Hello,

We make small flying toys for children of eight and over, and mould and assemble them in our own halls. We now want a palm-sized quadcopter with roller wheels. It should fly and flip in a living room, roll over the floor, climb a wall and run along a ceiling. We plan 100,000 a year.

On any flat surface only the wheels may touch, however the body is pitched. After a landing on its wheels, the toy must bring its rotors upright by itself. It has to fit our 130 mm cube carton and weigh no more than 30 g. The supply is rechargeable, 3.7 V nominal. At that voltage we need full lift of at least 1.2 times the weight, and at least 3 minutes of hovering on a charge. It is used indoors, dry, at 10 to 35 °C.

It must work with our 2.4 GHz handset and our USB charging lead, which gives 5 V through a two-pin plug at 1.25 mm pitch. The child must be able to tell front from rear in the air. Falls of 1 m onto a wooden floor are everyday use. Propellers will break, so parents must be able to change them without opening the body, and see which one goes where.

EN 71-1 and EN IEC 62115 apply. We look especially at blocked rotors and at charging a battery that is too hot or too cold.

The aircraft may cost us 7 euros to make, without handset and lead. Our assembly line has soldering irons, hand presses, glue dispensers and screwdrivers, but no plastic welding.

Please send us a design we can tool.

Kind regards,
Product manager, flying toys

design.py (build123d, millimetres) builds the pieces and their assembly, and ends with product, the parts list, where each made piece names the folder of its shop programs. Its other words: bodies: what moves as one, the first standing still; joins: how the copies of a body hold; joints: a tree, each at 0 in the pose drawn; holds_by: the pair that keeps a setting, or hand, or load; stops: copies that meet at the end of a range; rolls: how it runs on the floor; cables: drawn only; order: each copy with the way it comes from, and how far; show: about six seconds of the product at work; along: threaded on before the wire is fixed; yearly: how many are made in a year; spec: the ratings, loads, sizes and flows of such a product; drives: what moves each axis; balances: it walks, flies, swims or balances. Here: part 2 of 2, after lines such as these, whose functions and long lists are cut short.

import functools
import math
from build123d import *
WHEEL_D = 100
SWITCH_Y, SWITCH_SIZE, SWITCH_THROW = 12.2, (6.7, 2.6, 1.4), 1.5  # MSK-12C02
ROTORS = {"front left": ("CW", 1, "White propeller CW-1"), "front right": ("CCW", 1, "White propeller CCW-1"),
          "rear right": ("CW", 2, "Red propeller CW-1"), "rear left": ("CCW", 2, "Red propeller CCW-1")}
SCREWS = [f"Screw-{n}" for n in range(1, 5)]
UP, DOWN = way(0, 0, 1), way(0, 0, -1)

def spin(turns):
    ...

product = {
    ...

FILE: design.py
    # The cell is soldered to the board in the open, stuck under it, and goes in with it.
    # The motors' leads are then soldered from above with the switch off, and drawn taut into their slits.
    # A gauge from each end of the rod places the spacer as it is glued, and so leaves the wheel 0.4 of end float.
    "order": [
        {"put": ["Lower shell-1"]},
        *[{"put": [f"{part} {hand}-{n}" for part in ("Motor can", "Brush cap", "Motor rotor")], "from": UP, "travel": 20} for hand, n, _ in ROTORS.values()],
        {"group": "board", "steps": [
            {"put": ["Flight board-1"]},
            {"put": ["Charge socket-1"], "from": UP, "travel": 10},
            {"put": ["Power switch-1", "Switch knob-1"], "from": DOWN, "travel": 10},
            {"put": ["Cell pad-1"], "from": DOWN, "travel": 10},
            {"put": ["Cell-1"], "from": DOWN, "travel": 10}]},
        {"put": ["@board"], "from": UP, "travel": 25},
        {"put": ["Axle rod-1"], "from": UP, "travel": 15},
        {"put": ["Upper shell-1"], "from": UP, "travel": 20},
        {"put": SCREWS, "from": DOWN, "travel": 20},
        {"put": [prop for _, _, prop in ROTORS.values()], "from": UP, "travel": 10},
        *[{"put": [f"{piece}-{n}"], "from": [side, 0, 0], "travel": travel} for n, side in ((1, 1), (2, -1)) for piece, travel in (("Spacer", 45), ("Wheel", 20), ("Hub cap", 10))],
    ],
    "show": [
        {"move": {"power": SWITCH_THROW}, "seconds": 0.4},
        {"light": True, "seconds": 0.3},
        {"move": spin(3), "seconds": 1.2},
        {"move": {**spin(10), "roll": 200}, "seconds": 2.2, "steady": True},
        {"move": {**spin(17), "roll": 0}, "seconds": 2.2, "steady": True},
    ],
    "spec": {"size": [111, WHEEL_D, WHEEL_D], "grams": 27, "volts": 3.7},
}
